Subject: Hanging satellite model for our space gallery

Hello,

Our museum needs a one-third scale model of an Earth-imaging satellite to hang above visitors. We want two a year: one for the gallery and one to tour. The solar wings are left off, with only their root pins showing. The lens cover stands open.

Our outline drawings fix the outside. At this scale the rear rim is 900 mm across, and the body tapers to about 600 mm at the neck. The telescope tube is about 230 mm, with an orange wrapped pod above the body and another below the tube. The body must look like bare metal under white panels. Please stay within 2.8 m long and 1.5 m wide, and under 50 kg without the hanging gear.

It hangs nose down by 16 degrees, with its lowest point 2.3 m below a flat ceiling. We can place ceiling points anywhere, but each may take only 500 N. We need 1.5 degrees of pitch trim each way on site. Every hanging line must hold ten times its normal load, and the hung model must pass a proof load of 445 N on top of its own weight.

No crate may exceed 1.5 m on any side. Galleries and stores run from 10 to 30 °C. There is no power at the ceiling. Staff should be able to aim the two small dishes by hand, at least 75 degrees round and 60 degrees in tilt each way, and they must stay put. Cleaners work from a lift: the lens and the curved side covers must come off while the model hangs, and a 40 N push must not bend a cover for good.

This is a premium exhibit, so finish and safety come before price. We expect a good exhibition workshop to build it, with woodworking, laminating, casting, machining, sheet metal, welding, printing, sewing and painting in house or nearby, and the usual hardware suppliers.

Regards,
Exhibitions department

# The design

**What the hanging asks for**

The outside is given, so my freedom is inside it: how the weight reaches the ceiling, where the model comes apart, and how each shape is made twice a year.

I measure stations along the body from the hull's rear face. The telescope, covers and lower pod balance much of the hull, and I estimate the centre of mass near station 800. Two lines there would carry nearly everything but let the model pitch. A third line on the centreline at the rear would run into the upper pod. So I use four: two at the neck, 292 mm apart, and two at the wing pins, 1,032 mm apart.

In plan the pairs stand about 800 mm apart, with the centre of mass about 115 mm behind the front pair. The front pair therefore carries 685/800 of the weight: 445 N × 0.86 / 2 = 190 N per line. The proof load doubles that to 380 N, under the 500 N allowed at a ceiling point. I choose 3 mm stainless rope. A gripped eye holds 80% of the rope's 5 kN, so 4,000 / 190 gives a factor of 21. A rigging screw in each line, with 30 mm of travel each way, trims the pitch and shares the load between four lines, which would otherwise hang unevenly.

The front ropes pull on a 4 mm steel yoke, bolted through the neck joint to a 4 mm aluminium bulkhead. The rear ropes pull on eye bolts in the wing pins. These plug into a stainless crossbar through the spine, so the rear ropes don't pull on the thin skin directly.

**A hull that is its own beam**

A laminated hull needs a plug and a mould for each shape, then a metal finish over it. At 2.5 mm, the rear shell would weigh about 2.7 kg. In 1 mm aluminium it weighs 1.8 kg, and the visible metal is real. The two long cones are cut by laser, rolled and seam-welded. The fore shell, neck cone and rear dome have their flanges in one piece with the wall, so they are spun over wooden mandrels, which two sets a year can bear.

I first think of hanging loose skins on a central spine. But a 60 × 2.5 mm tube has a second moment of 187,000 mm⁴, while a 1 mm skin at 345 mm radius has π × 345³ × 1 = 129 million, nearly 700 times more. So the skin carries the bending and the spine keeps everything in line. Each shell has a flange at its front and a tie ring at its rear, and twelve M4 screws draw each ring onto the bulkhead behind it. For an estimated 60 N m, the worst screw, on the smallest ring, sees 2 × 60 / (12 × 0.33) = 30 N. Curved slots let the shells turn 8 mm each way, so that the panels line up and the wing pins stand clear. Three hull bulkheads of 3 mm keep the skin round.

**Splitting it at the neck**

At 2.55 m the model can't travel whole. A split at the tube's bolted flanges, at station 1,363, would leave a rear half of 1,619 mm, so I split it at the neck, under the covers. A turned sleeve is bonded 210 mm deep in the rear spine. Its 55.44 mm seat slides 120 mm into the front spine, bored 55.5 H8, and a stock clamp collar draws the slit mouth shut. Its key enters through a 35 mm port behind the near cover. Sixteen M6 screws close the neck itself. The telescope's moment is about 75 N m (9 kg at 0.83 m, estimated), so the worst screw takes 2 × 75 / (16 × 0.283) = 33 N.

**The telescope and its rings**

Turning the tube with its rings in one would start from a wall of 9.5 mm and leave 1.5 mm. Instead I roll the root and middle sections from 1.5 mm sheet and the mouth from 2 mm, and slip on fourteen laser-cut rings. Bending stress at the root is 75,000 / (π × 113² × 1.5) = 1.2 MPa, so strength doesn't set the wall. Of the tube's sections only the collar, stepped inside and out, is turned. A 1.5 mm wall gives an M4 screw two threads, so the fittings are screwed into rivet nuts.

The lens is 3 mm blue acrylic between a foam gasket and the bezel. Its lid is held by two hinge pins, and two more fix it open, because the antenna boom stands in its way.

**Pods, panels and warm nylon**

Each pod is a double-curved shape with a quilted roll along it. Vacuum forming would need several forms, so I print two open cups in PA12 with 1.5 mm walls and sew an orange cloth blanket round them. Each pod sits on a 20 × 2 mm aluminium tube: about 1.6 kg at 290 mm gives 4,550 N mm / 464 mm³, or 10 MPa. Two saddles steady each pod further along. The upper bracket's struts stand on the shoulder panels on rubber feet, since the bracket alone would let the pod droop.

Brackets, louvres and frames differ from one another and are few, so they are printed in PA12 too. Nylon grows about 77 millionths per kelvin more than aluminium. Over the 260 mm half-width of a rear panel frame, 20 K makes 0.4 mm. A rigid bond would have to hold that back, so the panels lie on 1.5 mm of elastic adhesive, which shears by less than a third.

The side covers are 1.5 mm aluminium sheet. Each stands on three spacers and one stay, with bonded ribs inside.

**Dishes that stay where they are put**

Detents would limit the aim, and gears have nothing to drive them. Each axis is an M5 bolt with a lock nut and a disc spring giving 195 N. With friction of 0.15, the swivel's acetal disc holds 195 × 0.15 × 18 mm = 0.53 N m. The tilt slips on two small nylon washers and holds 2 × 195 × 0.15 × 3.9 mm = 0.23 N m. The dish with its arm asks for 0.13 kg × 9.81 × 60 mm = 0.08 N m. A peg in a groove stops the swivel and the fork's flanks stop the tilt. Nothing is powered, so there are no cables to route.

**Building and opening it**

The frame comes first, welded in a jig. The shells are dressed on the bench, slid on from the front, largest first, and tied from the rear. The telescope is built apart, plugged onto the greased sleeve, bolted at the neck and then clamped. Yoke, pods, dishes and mouth fittings follow, then lens and covers, and the rear dome closes the hull. Two spare eyes in the yoke and the wing pins take the hoist while the ropes are pinned.

For cleaning, three screws free the bezel and lens, and four free each cover. A cap with six screws opens a 200 mm hatch in the dome.

**Against the brief**

- Outline: met for the sizes you name, with 900 mm over the rear rim, 598 mm at the neck and 228 to 233 mm for the tube's rolled sections; the collar between them is 253 mm.
- Length and width: met, at 2,548 mm from engine bell to antenna tip and 1,324 mm over the wing pins, within 2.8 m and 1.5 m.
- Mass: to be weighed. I budgeted 39.7 kg with ropes, and my tally of pieces is about 44 kg without them. That overruns my budget but stays under 50 kg.
- Pose: met, 16 degrees nose down with the lid's rim 2.3 m below the ceiling.
- Trim: met, 30 mm over 800 mm is 2.1 degrees each way, against the 1.5 asked.
- Ceiling points: met by calculation for the four ropes, 380 N at proof load, once the rigging screws share the load evenly. With one rear line slack, a front point would take about 600 N, so the tension of each line must be measured, and evened out within each pair, before the proof load goes on. The catch of the safety lines is still to be checked.
- Lines: met by calculation. The gripped eye has a factor of 21, and the shackles, rigging screws and ceiling eye plates a working load of 200 kg. That is 1,962 N, just over ten times 190 N, and a working load is only a fraction of the breaking load, so the verdict doesn't hang on my estimate of the centre of mass. Eye plates rated at 100 kg would show only about five times. The grips are tightened again after the proof load.
- Proof load of 445 N: to be tested on each model.
- Crates: met. The hull is 1,324 × 1,241 mm with its pins in, and the bare telescope 1,267 mm, which leaves at least 176 mm for padding and walls within 1.5 m.
- Dishes: met, 90 degrees of swivel and 70 of tilt each way, where 75 and 60 are needed. The holding torque is to be tested.
- 10 to 30 °C: met by calculation for the bonded panels. The two ribbed panels and the frames under the rear panels are held to the hull by screws alone, with hardly any play to spare: 10 K either way takes 0.14 mm of the 0.15 mm at their outer screws. Those holes in the shells must be widened before release, and the fit then tested.
- Lens and covers off while hanging: met.
- Push on a cover: to be tested. I estimate that 50 N at the lower corner moves it 12 mm and leaves the sheet below yield. That much give is the price of a thin cover on four fixings.
- Two a year: met without hard tooling. Price: not costed.

Two other weaknesses remain. There is no separate safety line, so safety rests on the ropes' margin and on inspection. That isn't enough above visitors, so this need is missed: before release the model must get steel safety lines with shock absorbers, to ceiling points of their own. A line that takes over from a front rope catches 2 × 190 = 380 N even without slack, and slack must not bring that over 500 N. The force and travel of the absorbers, the slack left after trimming and a clear way up past the pedestal and the upper pod have still to be worked out, and the catch tried. And the hull isn't dust-tight: only the lens and the rear cap have gaskets.

design.py (build123d, millimetres) builds the pieces and their assembly, and ends with product, the parts list, where each made piece names the folder of its shop programs. Its other words: bodies: what moves as one, the first standing still; joins: how the copies of a body hold; joints: a tree, each at 0 in the pose drawn; stops: copies that meet at the end of a range; order: each copy with the way it comes from, and how far; show: about six seconds of the product at work; stands: false if it is held, hung or bolted down; mounted: what a wall, door or bench holds; yearly: how many are made in a year; spec: the ratings, loads, sizes and flows of such a product. Part 1 of 5:

FILE: design.py
"""Craft frame: Z along the body from the rear rim to the lens (the station s), X toward the visitors, Y toward the upper pod.
Angles run round Z from X. A fitting is built with X pointing outward, round the point of the body's axis at its own station."""
import math

from build123d import *


# ---------------------------------------------------------------- hanging
PITCH = 16                                    # nose down
REAR_CENTRE = (1000, 0, 909.5)                # the lid's rim hangs lowest, at z = 0
UP, DOWN, SIDES = 90, 270, (0, 180)
ROPE_D, ROPE_LOOP_R, ROPE_THROAT, THIMBLE_D = 3, 8, 34, 4.4
FRONT_GRIPS, REAR_GRIPS = (44, 84, 124, 164), (60, 135, 210, 285)
ROPE_TAIL, ROPE_STOP_D, ROPE_STOP_L = 24, 7, 10      # beyond the last grip, a stop is pressed on the tail
SHACKLE_BAR, SHACKLE_JAW, SHACKLE_L, SHACKLE_EYE_D = 6, 12, 45, 12
# Each rope ends in a swaged stud, in a rigging screw that levels the model and shares the load out
ROPE_STUD_L, ROPE_STUD_THREAD, ROPE_STUD_IN, RIGGING_L, RIGGING_D, RIGGING_THREAD, RIGGING_FORK = 85, 45, 25, 135, 11, 45, 20
JAM_NUT = (10, 5.2)                           # M6: across flats, height
CEILING, ANCHOR_DROP, ANCHOR_R, ANCHOR_T, ANCHOR_SCREW_R, ANCHOR_LUG, ANCHOR_EYE_D = 2300, 20, 25, 4, 18, (20, 8), 6.5
FRONT_ROPE_LEAN, FRONT_ROPE_INWARD, REAR_ROPE_LEAN, REAR_ROPE_INWARD = 14.5, 1, 25, 11

# ---------------------------------------------------------------- frame
SPINE_D, SPINE_WALL, FRONT_SPINE_END = 60, 2.5, 1340      # drawn tube to EN 754-7, within 0.2 on its mean diameter
SPOKE_W, SPOKES, CENTRE_R = 12, 6, 52
# Station, radius, width of the rim, thickness. The neck bulkhead takes the front ropes; the others only keep the skin round, and the spine in its middle.
BULKHEADS = {"rear": (0, 404, 15, 3), "middle": (271, 375, 15, 3), "fore": (670, 337, 15, 3), "neck": (826, 293, 20, 4)}
HUB_BORE, HUB_D, HUB_L, HUB_FLANGE_D, HUB_FLANGE_T, HUB_PILOT_D, HUB_PILOT_L = 60.4, 68, 47, 98, 6, 66, 3
HUB_SCREW_R, HUB_BOLT_Z = 42, 28
STRINGER_W, STRINGER_T, STRINGER_R, STRINGER_OVER, STRINGER_PAD_R = 15, 2, 215, 3, 22
STRINGER_ANGLES, STRINGER_PLAY, CUT_PLAY = (60, 120, 240, 300), 0.6, 0.2      # CUT_PLAY: on the radius of a laser-cut seat
# The splice: the sleeve is bonded in the rear spine, through two hubs. The front spine is bored H8 to slide on it, and its slit mouth is clamped.
SLEEVE_S, SLEEVE_END, SLEEVE_BORE, SLEEVE_PORT_D = 620, 985, 50, 24
SLEEVE_TAIL_D, SLEEVE_NOSE_D, SLEEVE_STOP_D, SLEEVE_STOP_L, SLEEVE_RELIEF = 54.7, 54.5, 59, 3, (2, 0.3)      # relief: width, depth
SOCKET_D, SOCKET_L, SOCKET_PLAY, SOCKET_TAPER_L, SPLICE_GAP = 55.5, 122, 0.06, 2, 1
SLIT_W, SLIT_L, SLIT_END_D = 3, 55, 6
CLAMP_D, CLAMP_W, CLAMP_SLIT, CLAMP_GRIP, CLAMP_PORT_D = 88, 19, 2, 11, 35      # a stock clamp collar for a 60 shaft, and the port for its key
CLAMP_SETBACK = 3                             # from the spine's mouth, clear of the neck hub's screw heads
CROSSBAR_S, CROSSBAR_D, CROSSBAR_WALL, CROSSBAR_SEAT_D, CROSSBAR_HALF, PIN_BOLT_X = 90, 22, 2, 22.25, 388, 360
DISC_S, DISC_T, DISC_R = 1330, 3, 112.3
ROOT_PLATE_T, ROOT_BOLT_R, ROOT_BOLTS = 8, 100, 8

# ---------------------------------------------------------------- hull: each cone by its inside, (radius, station) at both ends
SKIN, CORNER_R, SEAT_GAP = 1, 4, 0.1
SCREW_SEAT = 0.05                             # a flat screw head bears on its edge in a hollow wall
BOND = 1.5                                    # the bed of elastic adhesive between nylon and aluminium, which expand unlike
REAR_CONE = ((405, 0), (380, 252))
BAY_CONE = ((380, 280), (342.7, 654))
FORE_CONE = ((344, 692), (298, 800))
# Each shell laps over the cone behind it with 1.7 of air all round. Inside, it has a flange at its front and a tie ring at its rear;
# twelve screws draw each ring onto the flange and bulkhead behind it, so that the skin is one tube and carries the hull's bending
TIES, HOLDING_SCREWS, TIE_RING_W, TIE_LOBE_R, TIE_BLEND_R = 12, 6, 8, 8, 4
REAR_SHELL_S, BAY_SHELL_S, CUFF_S, HULL_SEAM_ANGLE = (1, 275), (266, 674), 668, 112
HULL_FLANGE_T, HULL_SLOT_W, HULL_SLOT_TRAVEL, WELD_GAP = 1.5, 5, 8, 0.1      # a shell turns so far each way on its screws
BAND_STATIONS, BAND_W, BAND_T, BAND_SLOT_L = (254, 656), 10, 3, 7
BAND_GAP, BAND_SCREW_ANGLES = 0.3, (15, 65, 115, 165, 215, 268, 272, 325)      # a band's ends meet underneath, so many degrees apart
RIM_R, RIM_LIP = 450, 10
DOME_DEPTH, DOME_KNEE, DOME_KNEE_R, DOME_FLAT_R, DOME_BASE_R, HATCH_R = 170, (295, 55), 200, 140, 378, 100
CAP_R, CAP_T, CAP_SCREW_R, CAP_SCREWS, NOZZLE_L = 128, 4, 120, 6, 85
CAP_GASKET, CAP_BOSS_R = (102, 112), 50
BELL = ((18, CAP_T), (21, CAP_T), (42, 45), (55, NOZZLE_L), (53, NOZZLE_L), (40, 45))
FOAM_T, FOAM_SQUEEZED = 3, 2                  # against dust and rattling at lens and cap; the hull is not tight
NECK_T, NECK_BASE_R, NECK_TOP_R, NECK_HOLE_R, TUBE_S = 1.5, 270, 115, 56, 925
NECK_SCREW_ANGLES = (-45, -15, 15, 45, 135, 165, 195, 225)
YOKE_SCREW_ANGLES = (-24, -8, 8, 24)

# ---------------------------------------------------------------- panels and fittings of the hull
PANEL_T, FRAME_WALL, FRAME_TOP, FRAME_RIM, BOSS_D = 0.8, 1.2, 1.2, 6.5, 9
REAR_PANEL_ANGLE, REAR_PANEL_HALF, REAR_PANEL_STEP, REAR_PANEL_LIFT = 51, 38, -8, 31
REAR_PANEL_S = (15, 115, 225)                 # rear edge, front edge beside the wing pin, front edge
REAR_HATCH = (21, 30, 28, 106)                # from angle, to angle, from station, to station
REAR_FRAME = (34, 20, 111)                    # half angle, from station, to station
REAR_FRAME_NOSE = (-6, 220)                   # under the panel's front part: from angle, to station
REAR_FRAME_SCREWS = ((-26, 65), (0, 65), (26, 65))
SHOULDER_ANGLE, SHOULDER_HALF, SHOULDER_S, SHOULDER_LIFT = 57, 28, (290, 490), 23
SHOULDER_FRAME = (26, 298, 484)
SHOE_ANGLE, SHOE_S = 18.5, 367                # a strut of the pedestal stands here, over a cross wall
SHOULDER_FRAME_SCREWS = ((-SHOE_ANGLE, 390), (0, 390), (SHOE_ANGLE, 390))
RIBBED_HALF, RIBBED_S, RIBBED_LIFT, RIBBED_RAIL = 27, (325, 597), 12, 10
PANEL_CORNER_R = 8                            # of the ribbed panels, and of the step in the rear panels
RIBBED_GROOVES = (378, 422, 476, 530, 572)
RIBBED_SCREWS = tuple((a, s) for a in (-20, 20) for s in (RIBBED_S[0] + RIBBED_RAIL / 2, RIBBED_S[1] - RIBBED_RAIL / 2))
LOUVRE_ANGLE, LOUVRE_HALF, LOUVRE_S, LOUVRE_LIFT = 50, 18.5, (497, 622), 12
SLATS, SLAT_PITCH, SLAT_W, SLAT_TEETH = 8, 4.6, 15, 5
LOUVRE_SCREWS = tuple((side * 2.5 * SLAT_PITCH, sum(LOUVRE_S) / 2) for side in (-1, 1))
LOUVRE_FRAME_W, LOUVRE_FRAME_ARC, LOUVRE_FRAME_PILOT = 14, 2, 7
LOUVRE_FRAME_SCREWS = tuple((a, LOUVRE_S[1] + LOUVRE_FRAME_W / 2) for a in (-12, 12))
PAD_ANGLE, PAD_S, PAD_W, PAD_LIFT, PAD_LEAN = 28, 229, 50, 32, 36
PAD_SCREWS = ((0, PAD_S - 13), (0, PAD_S + 13))
PAD_T, PAD_POST, PAD_POST_W = 4, ((-5, -21), (44, -21), (15, 19), (-5, 19)), 26
PAD_SOCKET_D, PAD_SOCKET_DEPTH, PAD_HOLE_D, PAD_HOLE_PITCH = 17, 14, 4, 36
LUG_S, LUG_Y, LUG_X, LUG_D, LUG_FOOT_W, LUG_SCREW_ANGLES = 682, 223, 304, 28, 22, (31.5, 35)
LUG_FOOT_T, LUG_FOOT_ANGLE, LUG_FOOT_HALF, LUG_L, LUG_NECK_D, LUG_HEAD_L, LUG_BORE_L, LUG_WEB = 12, 34.5, 5, 62, 22, 8, 18, (50, 30, 6)
DOUBLER_ANGLE, DOUBLER_HALF, DOUBLER_S, DOUBLER_RIVETS, DOUBLER_ROWS = 43, 22, (699, 775), 9, (0.6, 2)      # rows: degrees from the edge
WING_SCREWS = ((-9, CROSSBAR_S), (9, CROSSBAR_S))
# The wing bracket: x from the body's axis, y across, z along the body.
WING_END, WING_BOSS_D, WING_BOSS_L = 490, 38, 20
WING_BORE = 25                                # 3.6 of air round the pin, which the rope lifts by 1.5: the bracket takes no load
WING_FOOT, WING_RIB = ((377, 401), (-78, 86), (-24, 32)), ((377, 409), (-72, 72), (-8, 8))
WING_HOUSING, WING_HOUSING_Z = ((397, -62), (454, -62), (474, -30), (474, 30), (429, 34), (421, 78), (397, 78)), (-20, 24)
WING_LATCH_POCKET, WING_ARM_POCKET = ((409, -58), (451, -58), (469, -28), (469, -18), (409, -18)), ((405, 16), (405, 74), (418, 74), (426, 30), (470, 26), (470, 16))
WING_POCKETS = ((WING_LATCH_POCKET, -21, 20), (WING_ARM_POCKET, -21, -13), (WING_ARM_POCKET, 13, 25))
WING_ARM, WING_ARM_Y = ((397, -20), (490, -2), (490, 10), (397, 28)), (78, 84)
WING_LATCH = (((427, -58, 4), (484, -44, 4), 20), ((468, -48, -14), (468, -48, 34), 14))      # from, to, diameter
PIN_FROM, PIN_SHANK_D, PIN_COLLAR_X, PIN_COLLAR_L, PIN_COLLAR_D, PIN_TIP_X, PIN_D = 335, 17.7, 492, 46, 30, 662, 20
EYE_X, EYE_SEAT, EYE_CENTRE, EYE_BORE, EYE_BAR, EYE_SHANK = 516, 11, 18, 20, 8, 13      # DIN 580 M8

# ---------------------------------------------------------------- covers
COVER_R, COVER_T = 335, 1.5
COVER_S = (805, 922, 1200, 1325, 1414)        # rear edge, end of the top tab, of the lobe, of the main sheet, of the tongue
COVER_ANGLES = (59, 52, 40, -35, -43)         # top tab, top edge, the tongue's two edges, crease
CREASE_R, CREASE_TURN, LOBE_ARC, COVER_LAND, LOBE_CORNER_R = 15, 40, 35, 2, 6
SPACER_S, SPACER_ANGLES, SPACER_D, SPACER_WASHER_T, SPACER_SEAT = 815, (45, 5, -35), 20, 1.25, 0.17
STAY_S, STAY_ANGLE, STAY_HEXAGON = 1264, 10, 10
STAY_STUD_L, STAY_STUD_IN, STAY_THREAD, STAY_PAD_W, STAY_PAD_T = 25, 10, 17, 50, 3
TRAY_S, TRAY_L, TRAY_HALF, TRAY_RIB_X, TRAY_FLOOR_X, TRAY_HOLE = 945, 285, 198, 240, 262, (284, 66, 66)
TRAY_TABS, TRAY_STRIP_W, TRAY_STRIP_T, TRAY_STRIP_HALF, TRAY_STRIP_TOP, TRAY_SCREW_ANGLE = (0, 190), 12, 1.5, 36, 51, 49.5
COVER_RIB_S, COVER_RIB_T, COVER_RIB_DEPTH, COVER_RIB_HALF = 1316, 3, 20, 42
LOBE_RIB_S, LOBE_RIB_FROM, LOBE_RIB_TIP = (855, 1188), 20, 6      # stations, angle, depth at the lobe's edge

# ---------------------------------------------------------------- telescope: radii, and the stations of the raised rings
# Root, middle and mouth are rolled from sheet; their rings are cut from plate and slipped on.
RING_W, FIT, JOINT_SCREWS, TUBE_SEAM_ANGLE = 4, 0.2, 6, 248
ROOT_R, ROOT_WALL, ROOT_RING_R, ROOT_RINGS = 114, 1.5, 122, (1035, 1110, 1158, 1206, 1310)
STAY_RING_W, STAY_SEAT_R = 10, 121.5
JOINT_S, JOINT_R, JOINT_T, JOINT_BOLT_R = 1363, 139, 3, 129      # the two bolted flanges behind the gusset flange
MIDDLE_R, MIDDLE_WALL, MIDDLE_RING_R, MIDDLE_RINGS = 116.5, 1.5, 123, (1422, 1501, 1552, 1601, 1637, 1690)
FLANGE_R, FLANGE_T, FLANGE_L, GUSSETS, JOINT_HEAD_ROOM = 154, 4, 34, 24, 13
BLOCK_RING_S, BLOCK_RING_R, BLOCKS = 1716, 134, 24
COLLAR_S, COLLAR_END, COLLAR_BORE_R, COLLAR_SEAT_R, COLLAR_R, SPIGOT_L = 1750, 1885, 124, 125, 126.5, 10
COLLAR_RINGS = ((1750, 1762, 134), (1871, 1885, 130))      # from, to, radius
STRAP_S, STRAP_HALF, STRAP_W, STRAP_T = (1799, 1864), 42, 9, 3
BUCKLE_HALF, BUCKLE_LUG, BUCKLE_BOLT_D, BUCKLE_BOLT_L = 5, (8, 11, 10), 4, 38      # angle of each lug; its thickness, width and height
MOUTH_R, MOUTH_WALL, MOUTH_RING_R, MOUTH_RINGS, MOUTH_END = 114.5, 2, 120, (1917, 1969), 2089
BEZEL_S, BEZEL_END, BEZEL_R, BEZEL_BEAD_R, APERTURE_R, BEZEL_SCREW_S = 2066, 2098, 120, 123, 107, 2079
LENS_R, LENS_T, BACKING_T = 114, 3, 0.5
FIN_PLATES = ((1073, ROOT_R), (1461, MIDDLE_R))      # station, radius
FIN_T, FIN_SPAN, FIN_SCREW_PITCH = 2, 150, 30
FOOT_T = 4                                           # the foot of every fitting on the tube
HANGER_S, HANGER_X, HANGER_HALF, HANGER_LEG_Y, HANGER_SCREW_ANGLES = 1232, 131, 112, 72, (-14, 14)
SUN_S, SUN_ANGLE, SUN_SCREW_ANGLE, SUN_SCREW_PITCH = 1577, -70, -14, 24
SUN_FOOT, SUN_POST, SUN_FIN = (16, -19, 19, -7), ((114, 166), (-12, 8), (-14, 16)), ((140, 176), (-8, 4), (12, 36))
SUN_HEAD, SUN_LOOKS, SUN_DISC, SUN_BARREL = (158, 22, 3), (0.25, 0.87, 0.42), (54, -8, 0), (30, -26, -6)
HANGER_FOOT, HANGER_POST, HANGER_BAR_D, HANGER_ROD_D = (20, -8, 20), (44, 12), 12, 8
HANGER_COLLAR_D, HANGER_COLLAR_Y, HANGER_BRACE_Y = 22, (96, 110), (28, 102)
FIN_SIDE = ((-28, 34), (-10, 40), (0, FIN_SPAN / 2), (12, 44), (28, 38))

# ---------------------------------------------------------------- pods and their brackets
POD_WALL, POD_LIP, FORMER_T, FORMER_HOLE_D, FORMER_HOLE_R = 1.5, 8, 1.5, 90, 85
CORE_D, CORE_WALL, CORE_L, CORE_BOLT_INSET, CORE_SEAT_Z = 20, 2, 325, 13, 4
POD_HUB_D, POD_OUTER_HUB_L, POD_INNER_HUB_L = 28, 75, 45                                             # from each end of the core
POD_FOOT, POD_FOOT_HOLES, POD_BOSS_D, POD_BOSS_L, SET_SCREW_Z = (76, 100, 7), (60, 80), 32, 30, 30
# Each pod: the station of its former, the height of its centre line there, its tilt, the height of its core, and whether that comes in from the front (1) or the rear.
# Its tank and the bolster on it, over the blanket: (radius, station of the tip, crown radius, knuckle radius) at rear and front, and the station where a taper begins.
# The bolster lies at a radius from the centre line, so many degrees to each side of an angle.
# Its blanket: the side that faces the visitors, lengthwise seams (angle, from, to), the angles of the puckers at the front, and flaps on the front end (heights, width).
UPPER_POD = dict(former=270, centre=602, tilt=-6, core=518, way=1, tank=((164, -23, 280, 45), (164, 556, 215, 62)),
                 bolster=((50, 40, 56, 36), (50, 535, 56, 36)), lies=(124, 36, 180), near=-1, seams=((77, 200, 440),), puckers=(52, 66, 80), flaps=())
LOWER_POD = dict(former=1138, centre=307, tilt=0, core=345, way=-1, tank=((149, 875, 280, 40), (149, 1457, 280, 40)),
                 bolster=((58, 900, 64, 40), (31, 1420, 36, 22), 1240), lies=(122, 95, 0), near=1, seams=(), puckers=(118, 128, 138), flaps=(((8, 73), 30),))
BOLSTER_HEM, POD_KNEE_R = 0.5, 600
BLANKET_T, WELT_R, WELT_PROUD, WELT_LEAN, PUCKER_R, PUCKER_LEAN, FLAP_PROUD = 1, 6, 1.5, 40, 24, 15, 2
# A saddle on each strut and each leg of the hanger is screwed to a boss that stands through the blanket
SADDLE_W, SADDLE_T, SADDLE_REACH, SADDLE_HOLE_D, SADDLE_POST_D, SADDLE_Z, SADDLE_ANGLE = 16, 4, 18, 6.6, 10, 127, 130
YOKE_T, YOKE_IN_R, YOKE_TOP, YOKE_HALF, YOKE_ARC, YOKE_EYE, YOKE_EYE_D = 4, 273, 312, 160, 28, (298, 146), 9
HOIST_EYE_Y = 128                                    # a spare eye, for the hoist
PEDESTAL_SCREWS = ((299, -104), (301, -70), (301, 70), (299, 104))
# Pedestal and head stand at the yoke's rear face: (height, distance along the body).
CHEEK_T, PEDESTAL_HALF, HEAD_HALF = 3, 110, 106.8
PEDESTAL_CHEEK = ((312, 0), (312, -18), (470, -90), (478, -112), (478, -178), (440, -184), (385, -197), (352, -197), (300, -130), (265, -60), (265, 0))
PEDESTAL_FLOOR = ((312, 0), (312, -18), (358, -135), (438, -128), (438, -131), (356, -138), (309, -18), (309, 0))
PEDESTAL_RAIL = ((312, -20), (366, -197), (340, -197), (275, -60), (275, -20))
STRUT_ROOT, STRUT_TIP = (416, 114, -184), (414, 100, -462)
STRUT_SECTIONS, STRUT_LAP, STRUT_SHOE = ((44, 12), (11, 8)), 14, ((378, 422), 16, (-476, -458))
STRUT_RIB, STRUT_RIB_T, CHEEK_PAD_D, CHEEK_PAD_T = ((400, 432), (-184, -128)), 9, 14, 2
SOLE_D, SOLE_T, SOLE_SQUEEZED = 10, 3, 2.7           # the rubber foot under each shoe
PEDESTAL_FOOT, PEDESTAL_BAR, PEDESTAL_BAR_D = ((270, 312), (-114, 114), (-19, 0)), (462, -96), 10
PEDESTAL_SHELF, PEDESTAL_BEAM = ((444, -82), (444, -104), (441, -104), (430, -79), (432, -77)), ((400, 412), (-134, -112))
PEDESTAL_BOX, PEDESTAL_GUSSET, GUSSET_W = ((424, 440), (10, 80), (-100, -80)), ((312, -19), (405, -118), (358, -135)), 16
RAIL_W, RAIL_HOLE_D, RAIL_HOLES = 10, 9, ((315, -72), (320, -86), (331, -122), (335, -136))
PEDESTAL_STUDS, STUD_D, STUD_L = ((400, -170), (330, -40), (385, -70)), 8, 3
HEAD_CHEEK = ((531, -127), (571, -242), (586, -283), (472, -329), (453, -275), (453, -180), (445, -130), (455, -110), (478, -114))
HEAD_SCREWS, HEAD_WALL_Z, HEAD_WINDOW = ((461, -124), (464, -166)), -270, (513, -200)
HEAD_FLOOR, HEAD_WALL_X, HEAD_WALL_T, HEAD_BAR, HEAD_WINDOW_D = (474, -115), (579, 577), 5, (570, -238), 34
HEAD_RIB, HEAD_RIB_Y, HEAD_RIB_T, KEY_PORT_D = ((476, -118), (530, -129), (540, -160), (476, -160)), (-42, 62), 4, 11
HEAD_BOX, HEAD_BOX_ROOM = ((476, 516), (-10, 40), (-190, -150)), ((480, 512), (-6, 36), (-186, -149))
POD_NOTCH = ((640, -265), (470, -334), (448, -276), (448, -200), (640, -200))

# ---------------------------------------------------------------- steerable dishes
GIMBAL_S, DECK_X, DECK_T, DECK_HALF, DECK_Z, SKIRT_Y, SKIRT_X = 1826, 160, 4, 76, (-61, 42), 88, 98
DECK_SCREW_ANGLE, DECK_SCREW_Z, DECK_WINDOW, DECK_WINDOW_X, DECK_WINDOW_Z = 27, (-53, 34), 18, 138, (-27, 27)
SWIVEL, TILT = 90, 70                                # each way
PIVOT_BORE, PIVOT_L, PIVOT_THREAD_L, WASHER_D, WASHER_T, SPRING_FREE, SPRING_FITTED = 5.2, 35, 16, 15, 1.2, 0.7, 0.5
FRICTION_DISC_T, SWIVEL_BOSS_D, SWIVEL_BOSS_L, SWIVEL_HEAD_X, TONGUE_PLAY, HEX_PLAY = 1.5, 46, 12, 11, 0.6, 0.3
STOP_R, STOP_D, STOP_PROUD = 19, 8, 5
TILT_X, FORK_W, FORK_SLOT, FORK_R, TONGUE_R, FRICTION_T = 243, 35, 16, 11, 7, 1
DISH_UP, DISH_AHEAD, DISH_R, DISH_DEPTH, DISH_T, DISH_FLAT_R = 60, 12, 51, 9, 1.5, 10
DRIVE_BACK, FEED_D, FEED_L = 38, 8, 26
PIPE_D, PIPE_BEND_R, PIPE_SOCKET = 6, 14, 12
WAVEGUIDE = ((70, 4, -26), (70, 44, -26), (0, 44, -26), (0, 68, -26))
FEED_PIPE = ((148, 30, DECK_Z[1] - PIPE_SOCKET), (148, 30, 82), (188, 30, 82), (188, 30, 62))
STAR_X, STAR_TILT, STAR_BODY_L, STAR_SPIGOT = 151, 12, 52, (14, 14)
DECK_BEVEL, DECK_WALL, DECK_NOTCH, DECK_FOOT_W, DECK_FOOT_HALF, DRIVER_D = 8, 3, (22, (-60, 18)), 12, 36, 9
STAR_BOSS_D, PIPE_BOSS_D, SKIRT_ARCH, SKIRT_ARCH_D = 20, 14, (102, -27), 26
# The stand: x up from the friction disc, y across, z along the body.
STAND_DISC_D, STAND_DISC_T, STAND_BASE, STAND_PYRAMID = 54, 8, ((3, 20), (-62, 62), (-20, 32)), (110, 54, 4)
STAND_FIN, STAND_FIN_T = ((3, 30), (3, 40), (38, 34), (54, 17), (20, 17)), 14
STAND_BLOCK, STAND_BLOCK_Y = ((6, 16), 20, (30, 37)), 48
STAND_ROOM, STAND_ROOM_W, STAND_POCKET = ((16, -16), (16, 26), (52, 8), (52, -8)), 36, ((0, 17), (31, 59), (-17, 29))
STAND_PORT, STAND_PORT_D, STOP_PLAY = ((11, 35), (20, 14)), 8, 0.6
DRIVE_D, DRIVE_BARRELS, DRIVE_STUB = 30, ((WAVEGUIDE[0][::2], 40, 20), ((40, -14), 44, 18)), (32, -8, 14)      # barrel: (x, z), length, diameter

# ---------------------------------------------------------------- fittings at the mouth, which stand at NOSE_S
NOSE_S, NOSE_SCREW_Z, NOSE_SCREW_ANGLES = 2030, (-44, 22), (-7, 7)
SENSOR_ANGLES, SENSOR_X, SENSOR_Z, SENSOR_L, SENSOR_CAP_R = (46, -40), 195, 80, 62, 18
SIDE_DISH_ANGLE, SIDE_DISH_X, SIDE_DISH_Z, SIDE_DISH_R, SIDE_DISH_DEPTH = 3, 211, 44, 58, 11
BOOM_D, BOOM_BEND_R, BOOM_SOCKET = 16, 50, 26
BOOM = ((82, -120, 2050), (-82, -158, 2160), (-98, -162, 2221))      # root, knee and tip, in the craft frame
GROUND_DISC_R, GROUND_DISC_T, CONE_D, CONE_L = 42, 3, 24, 70
LID_ANGLE, HINGE_X, HINGE_Z, LID_REACH, LID_R, LID_T, LID_RIM, LID_Z = 219, 165, 56, 171, 130, 1.5, 12.5, 82
KNUCKLE_D, KNUCKLE_L, HINGE_LUG_W, LOCK_AT = 14, 80, 10, (149, 38)
LID_SCREWS = ((228, -28), (228, 28), (316, 0))
# The brackets: x from the tube's axis, z along it.
NOSE_FOOT_HALF = {"sensor": 16, "side dish": 12, "hinge": 14}
WEDGE = ((100, -36), (122, -36), (150, 2), (181, 48), (217, 69), (217, 76), (161, 76), (100, 30))
WEDGE_ROOM, WEDGE_HALF, WEDGE_WALL, SENSOR_PLATE_D = ((128, 6), (235, 6), (235, 75), (165, 75), (128, 46)), 28, 3, 70
HANDLE, HANDLE_BEND_R, HANDLE_D = ((199, 30, 77), (225, 42, 77), (221, 42, 55), (182, 26, 55)), 4, 5
BRACE, BRACE_D, BOOM_BOSS_D, BOOM_BOSS_BACK, BOOM_STRUT_END, BOOM_STRUT_D = ((124, -28), (211, 69)), 7, 25, 10, (130, -26, 8), 20
BRACE_RIB, BRACE_RIB_D = ((130, 4), (188, 69)), 5
SIDE_ARM, SIDE_ARM_W = ((100, -30), (122, -30), (207, 31), (207, 42), (150, 36), (100, 26)), 18
SIDE_SEAT_L, SIDE_DISH_GRIP, SIDE_DISH_SCREW_L, HEAD_ROOM_D = 14, 3, 13, 6.5
SIDE_BOX, SIDE_BOX_RECESS = ((100, 140), (20, 50), (-6, 32)), ((136, 141), (23, 47), (-3, 29))
TRIPOD_STEM, TRIPOD_HEAD, TRIPOD_LEG, TRIPOD_LEG_D = (4.5, 0, 28), (6.5, 28, 40), ((0, 35), (41, 2)), 4
HINGE_POST, HINGE_POST_W, HINGE_BAR = ((100, -30), (120, -30), (142, 14), (142, 32), (100, 32)), 40, ((128, 143), (14, 32))
HINGE_LUG, HINGE_EYE_D, HINGE_PIN_D, HINGE_PIN_L = ((130, 10), (146, 14), (171, 50), (159, 62), (130, 38)), 18, 5, 20
LID_CRANK, LID_CRANK_W = ((159, 59), (171, 53), (190, 82), (236, 82), (236, 90), (181, 96)), 10
LID_PLATE, LID_PLATE_T, LID_BOSS_L = ((198, 40), (236, 40), (336, 4)), 6, 10
LID_RIB, LID_RIB_W, LID_RIB_T = ((225, 28), (420, 88)), 4, 3
LOCK_ARM, LOCK_EYE_D = ((153, 34), (169, 52), (161, 60), (145, 42)), 12

# ---------------------------------------------------------------- fasteners
CLEAR = {2.9: 3.2, 3: 3.4, 4: 4.5, 5: 5.5, 6: 6.6, 8: 8.5}
PITCHES = {3: 0.5, 4: 0.7, 5: 0.8, 6: 1, 8: 1.25}
PILOT_D, PILOT_DEPTH, CLINCH_HOLE = 2.3, 9.5, {3: 4.2, 4: 5.4, 6: 8.7}
RIVET_NUT_D, RIVET_NUT_HEAD_D, RIVET_NUT_L, RIVET_NUT_PLAIN = 6, 7, 8.5, 3      # M4 with a small countersunk head, as set
HEX_HEAD = (8, 3.5)      # M5: across flats, height
# Knurled brass heat-set inserts, 7.1 (M5) and 8.7 (M6) over the knurl: their length, their hole and its depth, and their boss.
INSERT_L, INSERT_HOLE, INSERT_DEPTH = {5: 9.5, 6: 12.7}, {5: 6.4, 6: 8}, {5: 11, 6: 14}
INSERT_BOSS_D, INSERT_BOSS_L = {5: 15, 6: 18}, {5: 14, 6: 18}
GLUE_PLAY, LEAD_IN = 0.3, 0.5


# ================================================================ places
def sin(a):
    return math.sin(math.radians(a))


def cos(a):
    return math.cos(math.radians(a))


FLIP = Rot(180, 0, 0)
HANG = Location(Plane(REAR_CENTRE, x_dir=(0, -1, 0), z_dir=(-cos(PITCH), 0, -sin(PITCH))))


def at(s, angle=0, r=0):
    return Rot(0, 0, angle) * Pos(r, 0, s)


def radial(s, angle, r, lean=0):
    """A place whose z points outward."""
    return at(s, angle, r) * Rot(0, 90 - lean, 0)


def sideways(x, y, z):
    """A place whose z points away from the plane y = 0."""
    return Pos(x, y, z) * Rot(-math.copysign(90, y), 0, 0)


def around(count, first=0):
    return [first + k * 360 / count for k in range(count)]


def across(size, middle=0):
    return middle - size / 2, middle + size / 2


def quarters(angle):
    return (angle, 180 + angle, -angle, 180 - angle)


def lean(cone):
    (r0, s0), (r1, s1) = cone
    return math.degrees(math.atan2(r0 - r1, s1 - s0))


def over(cone, s, lift=0):
    """The radius that lies so far over the skin of a cone."""
    (r0, s0), (r1, s1) = cone
    return r0 + (r1 - r0) * (s - s0) / (s1 - s0) + (SKIN + lift) / cos(lean(cone))


def from_inside(cone, spots, angles=(0,), origin=0):
    """Screws that go out through the skin at (angle, station), into a fitting at each of the angles."""
    return [radial(s - origin, turn + a, over(cone, s), lean(cone)) * Pos(0, 0, -SKIN - SCREW_SEAT) * FLIP for turn in angles for a, s in spots]


def front_of(bulkhead):
    return BULKHEADS[bulkhead][0] + BULKHEADS[bulkhead][3]


def in_rim(bulkhead):
    return BULKHEADS[bulkhead][1] - BULKHEADS[bulkhead][2]


def screw_circle(bulkhead):
    return BULKHEADS[bulkhead][1] - BULKHEADS[bulkhead][2] / 2


def on_rim(bulkhead, s, angles):
    return [at(s, a, screw_circle(bulkhead)) for a in angles]


def foot_screws(angles, r, z=0):
    return [radial(z, a, r + SEAT_GAP + FOOT_T) for a in angles]


def pod_place(pod):
    return at(pod["former"], 0, pod["centre"]) * Rot(0, pod["tilt"], 0)


def panel_roll(cone, stations, lift):
    """Axis and outer radius of the rolled sheet that hugs a cone along its middle; its origin is its rear edge."""
    middle, tilt = (stations[0] + stations[-1]) / 2, lean(cone)
    radius = over(cone, middle, lift) / cos(tilt)
    return Pos(0, 0, middle - stations[0] - radius * sin(tilt)) * Rot(0, -tilt, 0), radius


def each(places, spots):
    return [place * spot for place in places for spot in spots]


YOKE_S = front_of("neck") + SKIN + NECK_T
CUFF_R = FORE_CONE[0][0] + SKIN
FORE_R = FORE_CONE[1][0] + SKIN
COVER_IN_R = COVER_R - COVER_T
SPACER_L, STAY_L = COVER_IN_R - FORE_R - SPACER_SEAT, COVER_IN_R - STAY_PAD_T - STAY_SEAT_R - 2 * SEAT_GAP
MIDDLE_END, MOUTH_S, GUSSET_S = COLLAR_S + SPIGOT_L, COLLAR_END - SPIGOT_L, JOINT_S + JOINT_T
REAR_ROLL = panel_roll(REAR_CONE, REAR_PANEL_S, REAR_PANEL_LIFT)
SHOULDER_ROLL = panel_roll(BAY_CONE, SHOULDER_S, SHOULDER_LIFT)
FRONT_SPINE_S = front_of("neck") + SLEEVE_STOP_L + SPLICE_GAP
STAND_X = DECK_X + FRICTION_DISC_T
TONGUE_Y = (FRICTION_T - FORK_SLOT / 2, FORK_SLOT / 2 - FRICTION_T - TONGUE_PLAY)
ROPE_GAP = ROPE_D / 2 + 0.1

HUBS = [at(front_of("rear"), UP), *[at(BULKHEADS[b][0], UP) * FLIP for b in ("middle", "fore", "neck")], at(TUBE_S + ROOT_PLATE_T)]
HUB_HOLES = [at(0, a, HUB_SCREW_R) for a in around(4, 45)]
HUB_SCREWS = [[hub * hole * Pos(0, 0, -t) * FLIP for hole in HUB_HOLES] for hub, t in zip(HUBS, [*[t for *_, t in BULKHEADS.values()], ROOT_PLATE_T])]
HUB_BOLTS = each(HUBS, [radial(HUB_BOLT_Z, 0, HUB_D / 2)])
HUB_NUTS = each(HUBS, [radial(HUB_BOLT_Z, 180, HUB_D / 2)])
# The collar's slit lies over the spine's, on top. Its screw is reached through a port in the neck cone, behind the near cover
CLAMP_S, CLAMP_SCREW_R = FRONT_SPINE_S + CLAMP_SETBACK + CLAMP_W / 2, (SPINE_D + CLAMP_D) / 4
CLAMP, SLIT_END = at(CLAMP_S, UP), radial(FRONT_SPINE_S + SLIT_L, UP, SPINE_D / 2)
CLAMP_SCREW = CLAMP * sideways(CLAMP_SCREW_R, -CLAMP_GRIP, 0)
NECK_SLOPE = ((NECK_BASE_R, YOKE_S - NECK_T), (NECK_TOP_R - NECK_T, TUBE_S - NECK_T))
CLAMP_PORT_R = over(NECK_SLOPE, CLAMP_S, NECK_T / 2 - SKIN)
CLAMP_PORT = radial(CLAMP_S, math.degrees(math.asin(CLAMP_SCREW_R / CLAMP_PORT_R)), CLAMP_PORT_R, lean(NECK_SLOPE)) * Pos(0, 0, NECK_T)
CROSSBAR = Pos(0, 0, CROSSBAR_S) * Rot(-90 - REAR_ROPE_LEAN, 0, 0)        # x across the craft, z up the rear ropes
CROSS_BOLT, CROSS_NUT = (radial(CROSSBAR_S, a, SPINE_D / 2) for a in (UP, DOWN))
CROSSBAR_SEAT = radial(CROSSBAR_S, 0, SPINE_D / 2)
PIN_SIDES = [CROSSBAR * Rot(0, 0, a) for a in SIDES]
WING_PINS = each(PIN_SIDES, [Pos(PIN_FROM, 0, 0) * Rot(0, 90, 0)])
PIN_BOLTS = each(PIN_SIDES, [Pos(PIN_BOLT_X, 0, CROSSBAR_D / 2)])
PIN_NUTS = each(PIN_SIDES, [FLIP * Pos(PIN_BOLT_X, 0, CROSSBAR_D / 2)])
EYE_BOLTS = each(PIN_SIDES, [Pos(EYE_X, 0, EYE_SEAT)])

# A shackle stands on the axis of its pin, which lies along y; z runs up the rope.
YOKE_PIN_RISE = YOKE_EYE_D / 2 - SHACKLE_BAR / 2 / cos(FRONT_ROPE_LEAN) - YOKE_T / 2 * sin(FRONT_ROPE_LEAN) / cos(FRONT_ROPE_LEAN)
SHACKLES = [*[at(YOKE_S + YOKE_T / 2, UP) * Pos(YOKE_EYE[0] + YOKE_PIN_RISE, side * YOKE_EYE[1], 0)
              * Rot(0, 90 + FRONT_ROPE_LEAN, 0) * Rot(side * FRONT_ROPE_INWARD, 0, 0) * Rot(0, 0, 90) for side in (-1, 1)],
            *each(EYE_BOLTS, [Pos(0, 0, EYE_CENTRE) * Rot(0, -REAR_ROPE_INWARD, 0) * Pos(0, 0, (EYE_BORE - SHACKLE_BAR) / 2)])]
SHACKLE_HALF = SHACKLE_JAW / 2 + SHACKLE_BAR
ROPE_EYES = each(SHACKLES, [Pos(0, 0, SHACKLE_L + (SHACKLE_BAR - THIMBLE_D) / 2)])
ROPE_LINES = [Plane(HANG * eye * Pos(-ROPE_GAP, 0, 0)) for eye in ROPE_EYES]
ROPE_SPANS = [(CEILING - ANCHOR_DROP - line.origin.Z) / line.z_dir.Z for line in ROPE_LINES]
ANCHOR_PLAY = (ANCHOR_EYE_D - SHACKLE_BAR) / 2
FRONT_ROPE_L, REAR_ROPE_L = (span - ANCHOR_PLAY - RIGGING_L + ROPE_STUD_IN for span in ROPE_SPANS[::2])
ANCHORS = [HANG.inverse() * Location(Plane(line.origin + line.z_dir * span, x_dir=(line.z_dir.X, line.z_dir.Y, 0), z_dir=(0, 0, 1))) for line, span in zip(ROPE_LINES, ROPE_SPANS)]
RIGGING_SCREWS = [anchor * Rot(0, line.z_dir.get_angle(Vector(0, 0, 1)), 0) * Pos(0, 0, -ANCHOR_PLAY) for anchor, line in zip(ANCHORS, ROPE_LINES)]
JAM_NUTS = each(RIGGING_SCREWS, [Pos(0, 0, -RIGGING_L - JAM_NUT[1])])
SCREW_PINS = each([*SHACKLES, *RIGGING_SCREWS], [sideways(0, SHACKLE_HALF, 0)])

REAR_DOME, FORE_SHELL, NECK_CONE = at(-DOME_DEPTH), at(front_of("neck")) * FLIP, at(TUBE_S - NECK_T) * FLIP
# The ties are driven from the rear, between the spokes; the last twelve also hold the dome. The holding screws keep a shell in its place until the next is on.
TIE_ANGLES, HOLDING_ANGLES = around(TIES, 180 / TIES), around(HOLDING_SCREWS, 180 / HOLDING_SCREWS)
TIE_S = {"rear": front_of("rear"), "middle": front_of("middle") + HULL_FLANGE_T, "fore": front_of("fore") + HULL_FLANGE_T}
TIE_NUTS = {name: on_rim(name, s + HULL_FLANGE_T, TIE_ANGLES) for name, s in TIE_S.items()}
TIE_SCREWS = {name: each(on_rim(name, BULKHEADS[name][0] - under, TIE_ANGLES), [FLIP]) for name, under in zip(TIE_S, (SKIN, 0, 0))}
DOME_SCREWS = TIE_SCREWS["rear"]
REAR_SHELL_SCREWS, BAY_SHELL_SCREWS = (on_rim(name, TIE_S[name], HOLDING_ANGLES) for name in ("middle", "fore"))
HOLDING_NUTS = {name: each(on_rim(name, BULKHEADS[name][0], HOLDING_ANGLES), [FLIP]) for name in ("middle", "fore")}
CAP_NUTS = [at(-DOME_DEPTH, a, CAP_SCREW_R) for a in around(CAP_SCREWS)]
ACCESS_CAP = at(-DOME_DEPTH - SKIN) * FLIP
CAP_BOLTS = each(CAP_NUTS, [FLIP * Pos(0, 0, SKIN + CAP_T)])
NECK_SCREWS = [at(YOKE_S, a, screw_circle("neck")) for a in NECK_SCREW_ANGLES]
YOKE_SCREWS, KEEL_SCREWS = ([at(YOKE_S + YOKE_T, side + a, screw_circle("neck")) for a in YOKE_SCREW_ANGLES] for side in (UP, DOWN))
NECK_ANGLES = [*NECK_SCREW_ANGLES, *[side + a for side in (UP, DOWN) for a in YOKE_SCREW_ANGLES]]
NECK_NUTS = [at(BULKHEADS["neck"][0], a, screw_circle("neck")) * FLIP for a in NECK_ANGLES]
BAND_SEATS = [[radial(s + BAND_W / 2, a, over(cone, s + BAND_W / 2), lean(cone)) for a in BAND_SCREW_ANGLES] for s, cone in zip(BAND_STATIONS, (REAR_CONE, BAY_CONE))]
BAND_BOLTS = [each(seats, [Pos(0, 0, SEAT_GAP + BAND_T + SCREW_SEAT)]) for seats in BAND_SEATS]
BAND_NUTS = [each(seats, [Pos(0, 0, -SKIN) * FLIP]) for seats in BAND_SEATS]
REAR_FITTING_SCREWS = [*from_inside(REAR_CONE, REAR_FRAME_SCREWS, quarters(REAR_PANEL_ANGLE)), *from_inside(REAR_CONE, PAD_SCREWS, quarters(PAD_ANGLE)),
                       *from_inside(REAR_CONE, WING_SCREWS, SIDES)]
BAY_FITTING_SCREWS = [*from_inside(BAY_CONE, SHOULDER_FRAME_SCREWS, quarters(SHOULDER_ANGLE)), *from_inside(BAY_CONE, RIBBED_SCREWS, SIDES),
                      *from_inside(BAY_CONE, LOUVRE_SCREWS, quarters(LOUVRE_ANGLE))]
SHORT_FITTING_SCREWS = from_inside(BAY_CONE, LOUVRE_FRAME_SCREWS, quarters(LOUVRE_ANGLE))
LUGS = [at(LUG_S, a) * turn for turn in (Rot(0, 0, 0), FLIP) for a in SIDES]
LUG_HOLES = [radial(0, a, FORE_CONE[0][0] - SCREW_SEAT) * FLIP for a in LUG_SCREW_ANGLES]
LUG_SCREWS = each(LUGS, LUG_HOLES)
SPACERS = [radial(SPACER_S, a, FORE_R) for a in (*SPACER_ANGLES, *[180 - a for a in SPACER_ANGLES])]
SPACER_WASHERS = each(SPACERS, [FLIP * Pos(0, 0, SKIN + SPACER_SEAT)])
SPACER_SCREWS = each(SPACER_WASHERS, [Pos(0, 0, SPACER_WASHER_T)])
STAY_ANGLES = (STAY_ANGLE, 180 - STAY_ANGLE)
STAYS = [radial(STAY_S, a, STAY_SEAT_R) for a in STAY_ANGLES]
STAY_STUDS = each(STAYS, [Pos(0, 0, STAY_STUD_L - STAY_STUD_IN)])
# The holes of a cover: (angle, station, screw's diameter), for the spacers, the stay and the tray.
COVER_SPOTS = [*[(a, SPACER_S, 4) for a in SPACER_ANGLES], (STAY_ANGLE, STAY_S, 5), (TRAY_SCREW_ANGLE, TRAY_S + TRAY_STRIP_W / 2, 2.9)]
COVER_SCREWS = [[radial(s, side + way * a, COVER_R) for a, s, _ in COVER_SPOTS] for side, way in zip(SIDES, (1, -1))]
STAY_SCREWS, TRAY_SCREWS = ([screws[k] for screws in COVER_SCREWS] for k in (-2, -1))
LOBE_RIBS = [place for s in LOBE_RIB_S for place in (at(s), at(s + COVER_RIB_T, 180) * FLIP)]

ROOT_BOLT_PLACES = [at(TUBE_S - NECK_T, a, ROOT_BOLT_R) * FLIP for a in around(ROOT_BOLTS, 22.5)]
SLEEVE_PORTS = [radial(TUBE_S + ROOT_PLATE_T + HUB_BOLT_Z, a, ROOT_R) for a in SIDES]      # behind the covers
ROOT_SCREWS = [radial(TUBE_S + ROOT_PLATE_T / 2 + 1, a, ROOT_R) for a in around(8)]
FLANGE_SCREWS = [at(GUSSET_S, a, JOINT_BOLT_R) for a in around(JOINT_SCREWS)]
FLANGE_NUTS = each(FLANGE_SCREWS, [Pos(0, 0, -2 * JOINT_T) * FLIP])
COLLAR_SCREWS = [[radial(s + SPIGOT_L / 2, a, r) for a in around(JOINT_SCREWS)] for s, (_, _, r) in zip((COLLAR_S, MOUTH_S), COLLAR_RINGS)]
BEZEL_SCREWS = [radial(BEZEL_SCREW_S, a, BEZEL_R) for a in around(3, 27)]
FINS = [radial(s, UP, r) for s, r in FIN_PLATES]
FIN_HOLES = [Pos(x * FIN_SCREW_PITCH / 2, 0, FIN_T) for x in (-1, 1)]
FIN_SCREWS = [each([fin], FIN_HOLES) for fin in FINS]
HANGER_SCREWS = each([at(HANGER_S, DOWN)], foot_screws(HANGER_SCREW_ANGLES, ROOT_R, 12))
SUN_SCREWS = each([at(SUN_S, SUN_ANGLE)], [hole for z in across(SUN_SCREW_PITCH) for hole in foot_screws([SUN_SCREW_ANGLE], MIDDLE_R, z)])

BRACKET = at(YOKE_S, UP)
PEDESTAL_INSERTS = [BRACKET * Pos(x, y, 0) for x, y in PEDESTAL_SCREWS]
PEDESTAL_BOLTS = each(PEDESTAL_INSERTS, [Pos(0, 0, YOKE_T)])
CHEEK_HOLES = [sideways(x, side * HEAD_HALF, z) for side in (-1, 1) for x, z in HEAD_SCREWS]
CHEEK_INSERTS = each([BRACKET], CHEEK_HOLES)
CHEEK_SCREWS = each(CHEEK_INSERTS, [Pos(0, 0, PEDESTAL_HALF + CHEEK_PAD_T - HEAD_HALF)])
POD_FEET = [BRACKET * Pos(UPPER_POD["core"], 0, HEAD_WALL_Z) * FLIP, at(YOKE_S + YOKE_T, DOWN, LOWER_POD["core"])]
FOOT_HOLES = [Pos(x * POD_FOOT_HOLES[0] / 2, y * POD_FOOT_HOLES[1] / 2, 0) for x in (-1, 1) for y in (-1, 1)]
FOOT_BOLTS = [each([foot * Pos(0, 0, POD_FOOT[2])], FOOT_HOLES) for foot in POD_FEET]
FOOT_INSERTS = each(POD_FEET[:1], FOOT_HOLES)
FOOT_NUTS = each([POD_FEET[1] * Pos(0, 0, -YOKE_T) * FLIP], FOOT_HOLES)
CORES = each(POD_FEET, [Pos(0, 0, CORE_SEAT_Z)])
CORE_BOLTS, CORE_NUTS = (each(CORES, [radial(CORE_BOLT_INSET, a, POD_BOSS_D / 2)]) for a in (270, 90))
POD_BOLTS, POD_NUTS = (each(CORES, [radial(CORE_L - CORE_BOLT_INSET, a, POD_HUB_D / 2)]) for a in (270, 90))
SET_SCREWS = each(POD_FEET, [radial(SET_SCREW_Z, 270, POD_BOSS_D / 2)])
PODS = (UPPER_POD, LOWER_POD)
POD_PLACES = [at(0, a) * pod_place(pod) for a, pod in zip((UP, DOWN), PODS)]
(BOLSTER_AT, BOLSTER_HALF, _), TANK_R = UPPER_POD["lies"], LOWER_POD["tank"][0][0]
LEG_ANGLE = 180 - math.degrees(math.asin(HANGER_LEG_Y / TANK_R))
SADDLES = [[POD_PLACES[0] * Pos(-BOLSTER_AT * cos(BOLSTER_HALF), side * BOLSTER_AT * sin(BOLSTER_HALF))
            * radial(SADDLE_Z, side * SADDLE_ANGLE, UPPER_POD["bolster"][0][0] + SEAT_GAP) for side in (-1, 1)],
           [POD_PLACES[1] * radial(HANGER_S + SADDLE_REACH - LOWER_POD["former"], side * LEG_ANGLE, TANK_R + SEAT_GAP) for side in (-1, 1)]]
SADDLE_SCREWS = [each(saddles, [Pos(0, 0, SADDLE_T)]) for saddles in SADDLES]
SOLES = [at(SHOULDER_S[0], UP + side * (UP - SHOULDER_ANGLE)) * SHOULDER_ROLL[0]
         * radial(SHOE_S - sum(SHOULDER_S) / 2, -side * SHOE_ANGLE, SHOULDER_ROLL[1] + SOLE_SQUEEZED) for side in (-1, 1)]

GIMBALS = [at(GIMBAL_S, UP), at(GIMBAL_S, DOWN)]
STRAPS = [at(s, a) for s in STRAP_S for a in SIDES]
DECK_HOLES = [hole for z in DECK_SCREW_Z for hole in foot_screws((-DECK_SCREW_ANGLE, DECK_SCREW_ANGLE), COLLAR_R, z)]
DECK_SCREWS = each(GIMBALS, DECK_HOLES)
FRICTION_DISCS = each(GIMBALS, [radial(0, 0, DECK_X)])
STANDS = each(GIMBALS, [Pos(STAND_X, 0, 0)])
SWIVEL_BOLTS = each(STANDS, [radial(0, 0, SWIVEL_HEAD_X) * Rot(0, 0, 90)])

ARMS = each(GIMBALS, [Pos(TILT_X, 0, 0)])
TILT_BOLTS = each(ARMS, [sideways(0, TONGUE_Y[1] + FRICTION_T, 0)])
FRICTION_WASHERS = each(ARMS, [sideways(0, y, 0) for y in TONGUE_Y])
# Washer, spring and nut of each pivot: the two swivels, then the two tilts.
PIVOT_WASHERS = [*each(GIMBALS, [radial(0, 0, DECK_X - SWIVEL_BOSS_L) * FLIP]), *each(ARMS, [sideways(0, -FORK_W / 2, 0)])]
PIVOT_NUTS = each(PIVOT_WASHERS, [Pos(0, 0, WASHER_T + SPRING_FITTED)])
PIVOT_SPRINGS = each(PIVOT_NUTS, [Pos(0, 0, -SPRING_FREE)])
DISHES = each(ARMS, [Pos(DISH_UP, 0, DISH_AHEAD + DISH_T)])
FEED_SCREW_GRIP = 9
FEED_SCREWS = each(ARMS, [Pos(DISH_UP, 0, DISH_AHEAD - FEED_SCREW_GRIP) * FLIP])
WAVEGUIDES = [ARMS[0] * Pos(0, 0, 2 * WAVEGUIDE[0][2]) * FLIP, ARMS[1]]      # both on the visitors' side
STAR_SEAT = Pos(STAR_X, 0, DECK_Z[0] - 3) * Rot(0, 180 - STAR_TILT, 0)
STAR_BODY = GIMBALS[0] * STAR_SEAT
STAR_HOOD = STAR_BODY * Pos(0, 0, STAR_BODY_L)

SENSOR_BRACKETS = [at(NOSE_S, a) for a in SENSOR_ANGLES]
SIDE_BRACKET, HINGE = at(NOSE_S, SIDE_DISH_ANGLE), at(NOSE_S, LID_ANGLE)
NOSE_HOLES = [hole for z in NOSE_SCREW_Z for hole in foot_screws(NOSE_SCREW_ANGLES, MOUTH_R, z)]
NOSE_SCREWS = each([*SENSOR_BRACKETS, SIDE_BRACKET, HINGE], NOSE_HOLES)
SENSORS = each(SENSOR_BRACKETS, [Pos(SENSOR_X, 0, SENSOR_Z)])
SENSOR_PLATE_T = 5
SENSOR_SCREWS = each(SENSORS, [Pos(0, 0, -SENSOR_PLATE_T) * FLIP])
SENSOR_CAPS = each(SENSORS, [Pos(0, 0, SENSOR_L)])
SIDE_DISH = SIDE_BRACKET * Pos(SIDE_DISH_X, 0, SIDE_DISH_Z + DISH_T)
SIDE_DISH_SCREW = SIDE_DISH * Pos(0, 0, -DISH_T - SIDE_DISH_GRIP) * FLIP
BOOM_ROOT = Location(Plane(BOOM[0], z_dir=Vector(BOOM[1]) - Vector(BOOM[0])))
BOOM_TIP = Location(Plane(BOOM[2], z_dir=Vector(BOOM[2]) - Vector(BOOM[1])))
CONE_STUD = BOOM_TIP * Pos(0, 0, 14)
BOOM_PATH = [tuple(Vector(p) - Vector(BOOM[0])) for p in BOOM]
LID = HINGE * Pos(HINGE_X + LID_REACH, 0, LID_Z - LID_T) * FLIP
LID_HOLES = [Pos(x, y, LID_Z - LID_T) * FLIP for x, y in LID_SCREWS]
LID_BOLTS = each([HINGE], LID_HOLES)
HINGE_HALF = KNUCKLE_L / 2 + 0.3 + HINGE_LUG_W
HINGE_HOLES = [sideways(x, side * HINGE_HALF, z) for x, z in ((HINGE_X, HINGE_Z), LOCK_AT) for side in (-1, 1)]
HINGE_PINS = each([HINGE], HINGE_HOLES)


def under(screws, grip=FOOT_T + SEAT_GAP):
    return each(screws, [Pos(0, 0, -grip)])


# The tube's wall is too thin for a thread: each fitting is screwed into rivet nuts
RIVET_NUTS = {"root": under(FIN_SCREWS[0], FIN_T) + under(HANGER_SCREWS), "middle": under(FIN_SCREWS[1], FIN_T) + under(SUN_SCREWS),
              "collar": under(DECK_SCREWS), "mouth": under(NOSE_SCREWS) + under(BEZEL_SCREWS, BEZEL_R - MOUTH_R)}


# ================================================================ features
CUT, KEEP = Mode.SUBTRACT, Mode.INTERSECT
STANDING = (Align.CENTER, Align.CENTER, Align.MIN)


def drawn(plane, points, grow=0):
    """A closed outline as a sketch."""
    if sum(a[0] * b[1] - a[1] * b[0] for a, b in zip(points, [*points[1:], points[0]])) < 0:
        points = points[::-1]
    with BuildSketch(plane) as sketch:
        Polygon(*points, align=None)
        if grow:
            offset(amount=grow, kind=Kind.INTERSECTION)
    return sketch.sketch


def turned(points, half=180, mode=Mode.ADD, middle=0):
    """Revolves an outline of (radius, z) about Z, so far to each side of an angle."""
    revolve(drawn(Plane.XZ, points).rotate(Axis.Z, middle - half), Axis.Z, 2 * half, mode=mode)


def ring(r0, r1, z0, z1, half=180, mode=Mode.ADD, middle=0):
    turned([(r0, z0), (r1, z0), (r1, z1), (r0, z1)], half, mode, middle)


def slab(points, y0, y1, mode=Mode.ADD, grow=0):
    """Extrudes an outline of (x, z) from y0 to y1."""
    extrude(drawn(Plane.XZ.offset(-y0), points, grow), abs(y1 - y0), dir=(0, y1 - y0, 0), mode=mode)


def prism(points, z0, z1, mode=Mode.ADD):
    extrude(drawn(Plane.XY.offset(z0), points), z1 - z0, mode=mode)


def block(xs, ys, zs, mode=Mode.ADD):
    with Locations((sum(xs) / 2, sum(ys) / 2, sum(zs) / 2)):
        Box(*(abs(b - a) for a, b in (xs, ys, zs)), mode=mode)


def rod(a, b, d, mode=Mode.ADD):
    way = Vector(b) - Vector(a)
    with Locations(Plane(a, z_dir=way).location):
        Cylinder(d / 2, way.length, align=STANDING, mode=mode)


def cross_rod(centre, y0, y1, d, mode=Mode.ADD):
    """A rod along y through (x, z)."""
    rod((centre[0], y0, centre[1]), (centre[0], y1, centre[1]), d, mode)


def pegs(places, d, z0, z1, mode=Mode.ADD):
    with Locations(*[place * Pos(0, 0, z0) for place in places]):
        Cylinder(d / 2, z1 - z0, align=STANDING, mode=mode)


def holes(places, d, depth, own=Location(), above=1):
    """Holes down the z of each place; own is where the piece stands among these places."""
    pegs([own.inverse() * place for place in places], d, -depth, above, CUT)


def tapped(places, d, depth, own=Location()):
    """Blind threads, drilled three pitches deeper."""
    holes(places, d, depth, own)
    holes(places, d - PITCHES[d], depth + 3 * PITCHES[d], own)


def hexagon(across, z0, z1, mode=Mode.ADD, plane=Plane.XY):
    with BuildSketch(plane.offset(z0)) as sketch:
        RegularPolygon(across / 2, 6, major_radius=False)
    extrude(sketch.sketch, z1 - z0, mode=mode)


def bent(points, radius, d):
    """A round rod along points, bent at one radius."""
    with BuildLine() as path:
        FilletPolyline(*points, radius=radius)
    with BuildSketch(Plane(points[0], z_dir=Vector(points[1]) - Vector(points[0]))) as section:
        Circle(d / 2)
    sweep(section.sketch, path.line)


def mandrel_line(points, radii):
    with BuildLine() as line:
        FilletPolyline(*points, radius=radii)
    return line.wire()


def spun(points, radii, thickness, mode=Mode.ADD):
    """The wall that lies on a mandrel of (radius, z), from the centre hole to the rim."""
    with BuildSketch(Plane.XZ) as wall:
        with BuildLine():
            add(mandrel_line(points, radii))
            offset(amount=thickness, side=Side.RIGHT)
        make_face()
    revolve(wall.sketch, Axis.Z, mode=mode)


def strip(cone, stations, lifts, origin):
    """The outline between two stations and two heights over a cone."""
    (s0, s1), (low, high) = stations, lifts
    return [(over(cone, s, lift), s - origin) for s, lift in ((s0, low), (s0, high), (s1, high), (s1, low))]


def insert_bosses(places, d, own):
    pegs(each([own.inverse()], places), INSERT_BOSS_D[d], -INSERT_BOSS_L[d], 0)
    holes(places, INSERT_HOLE[d], INSERT_DEPTH[d], own)


def slots(places, length, width, depth, own):
    """Slots down the z of each place, along its y."""
    with BuildSketch() as outline:
        SlotOverall(length, width, rotation=90)
    for place in places:
        extrude(own.inverse() * place * Pos(0, 0, 1) * outline.sketch, -depth - 1, mode=CUT)


def seat_on(cone, stations, origin):
    """Cuts the cone's seat into a fitting."""
    turned([(0, stations[0] - origin), *[(over(cone, s, SEAT_GAP), s - origin) for s in stations], (0, stations[1] - origin)], 60, CUT)


def tube_foot(r, half, z0, z1, middle=0):
    ring(r + SEAT_GAP, r + SEAT_GAP + FOOT_T, z0, z1, half, middle=middle)


def tube_seat(r, z0=-150, z1=150):
    ring(0, r + SEAT_GAP, z0, z1, 80, CUT)


# ================================================================ frame
def make_rear_spine():
    with BuildPart() as spine:
        ring(SPINE_D / 2 - SPINE_WALL, SPINE_D / 2, 0, front_of("neck"))
        holes(HUB_BOLTS[:4], CLEAR[8], HUB_D)
        holes([CROSS_BOLT], CLEAR[6], SPINE_D + 1)
        holes([CROSSBAR_SEAT], CROSSBAR_SEAT_D, SPINE_D + 1)
    return spine.part
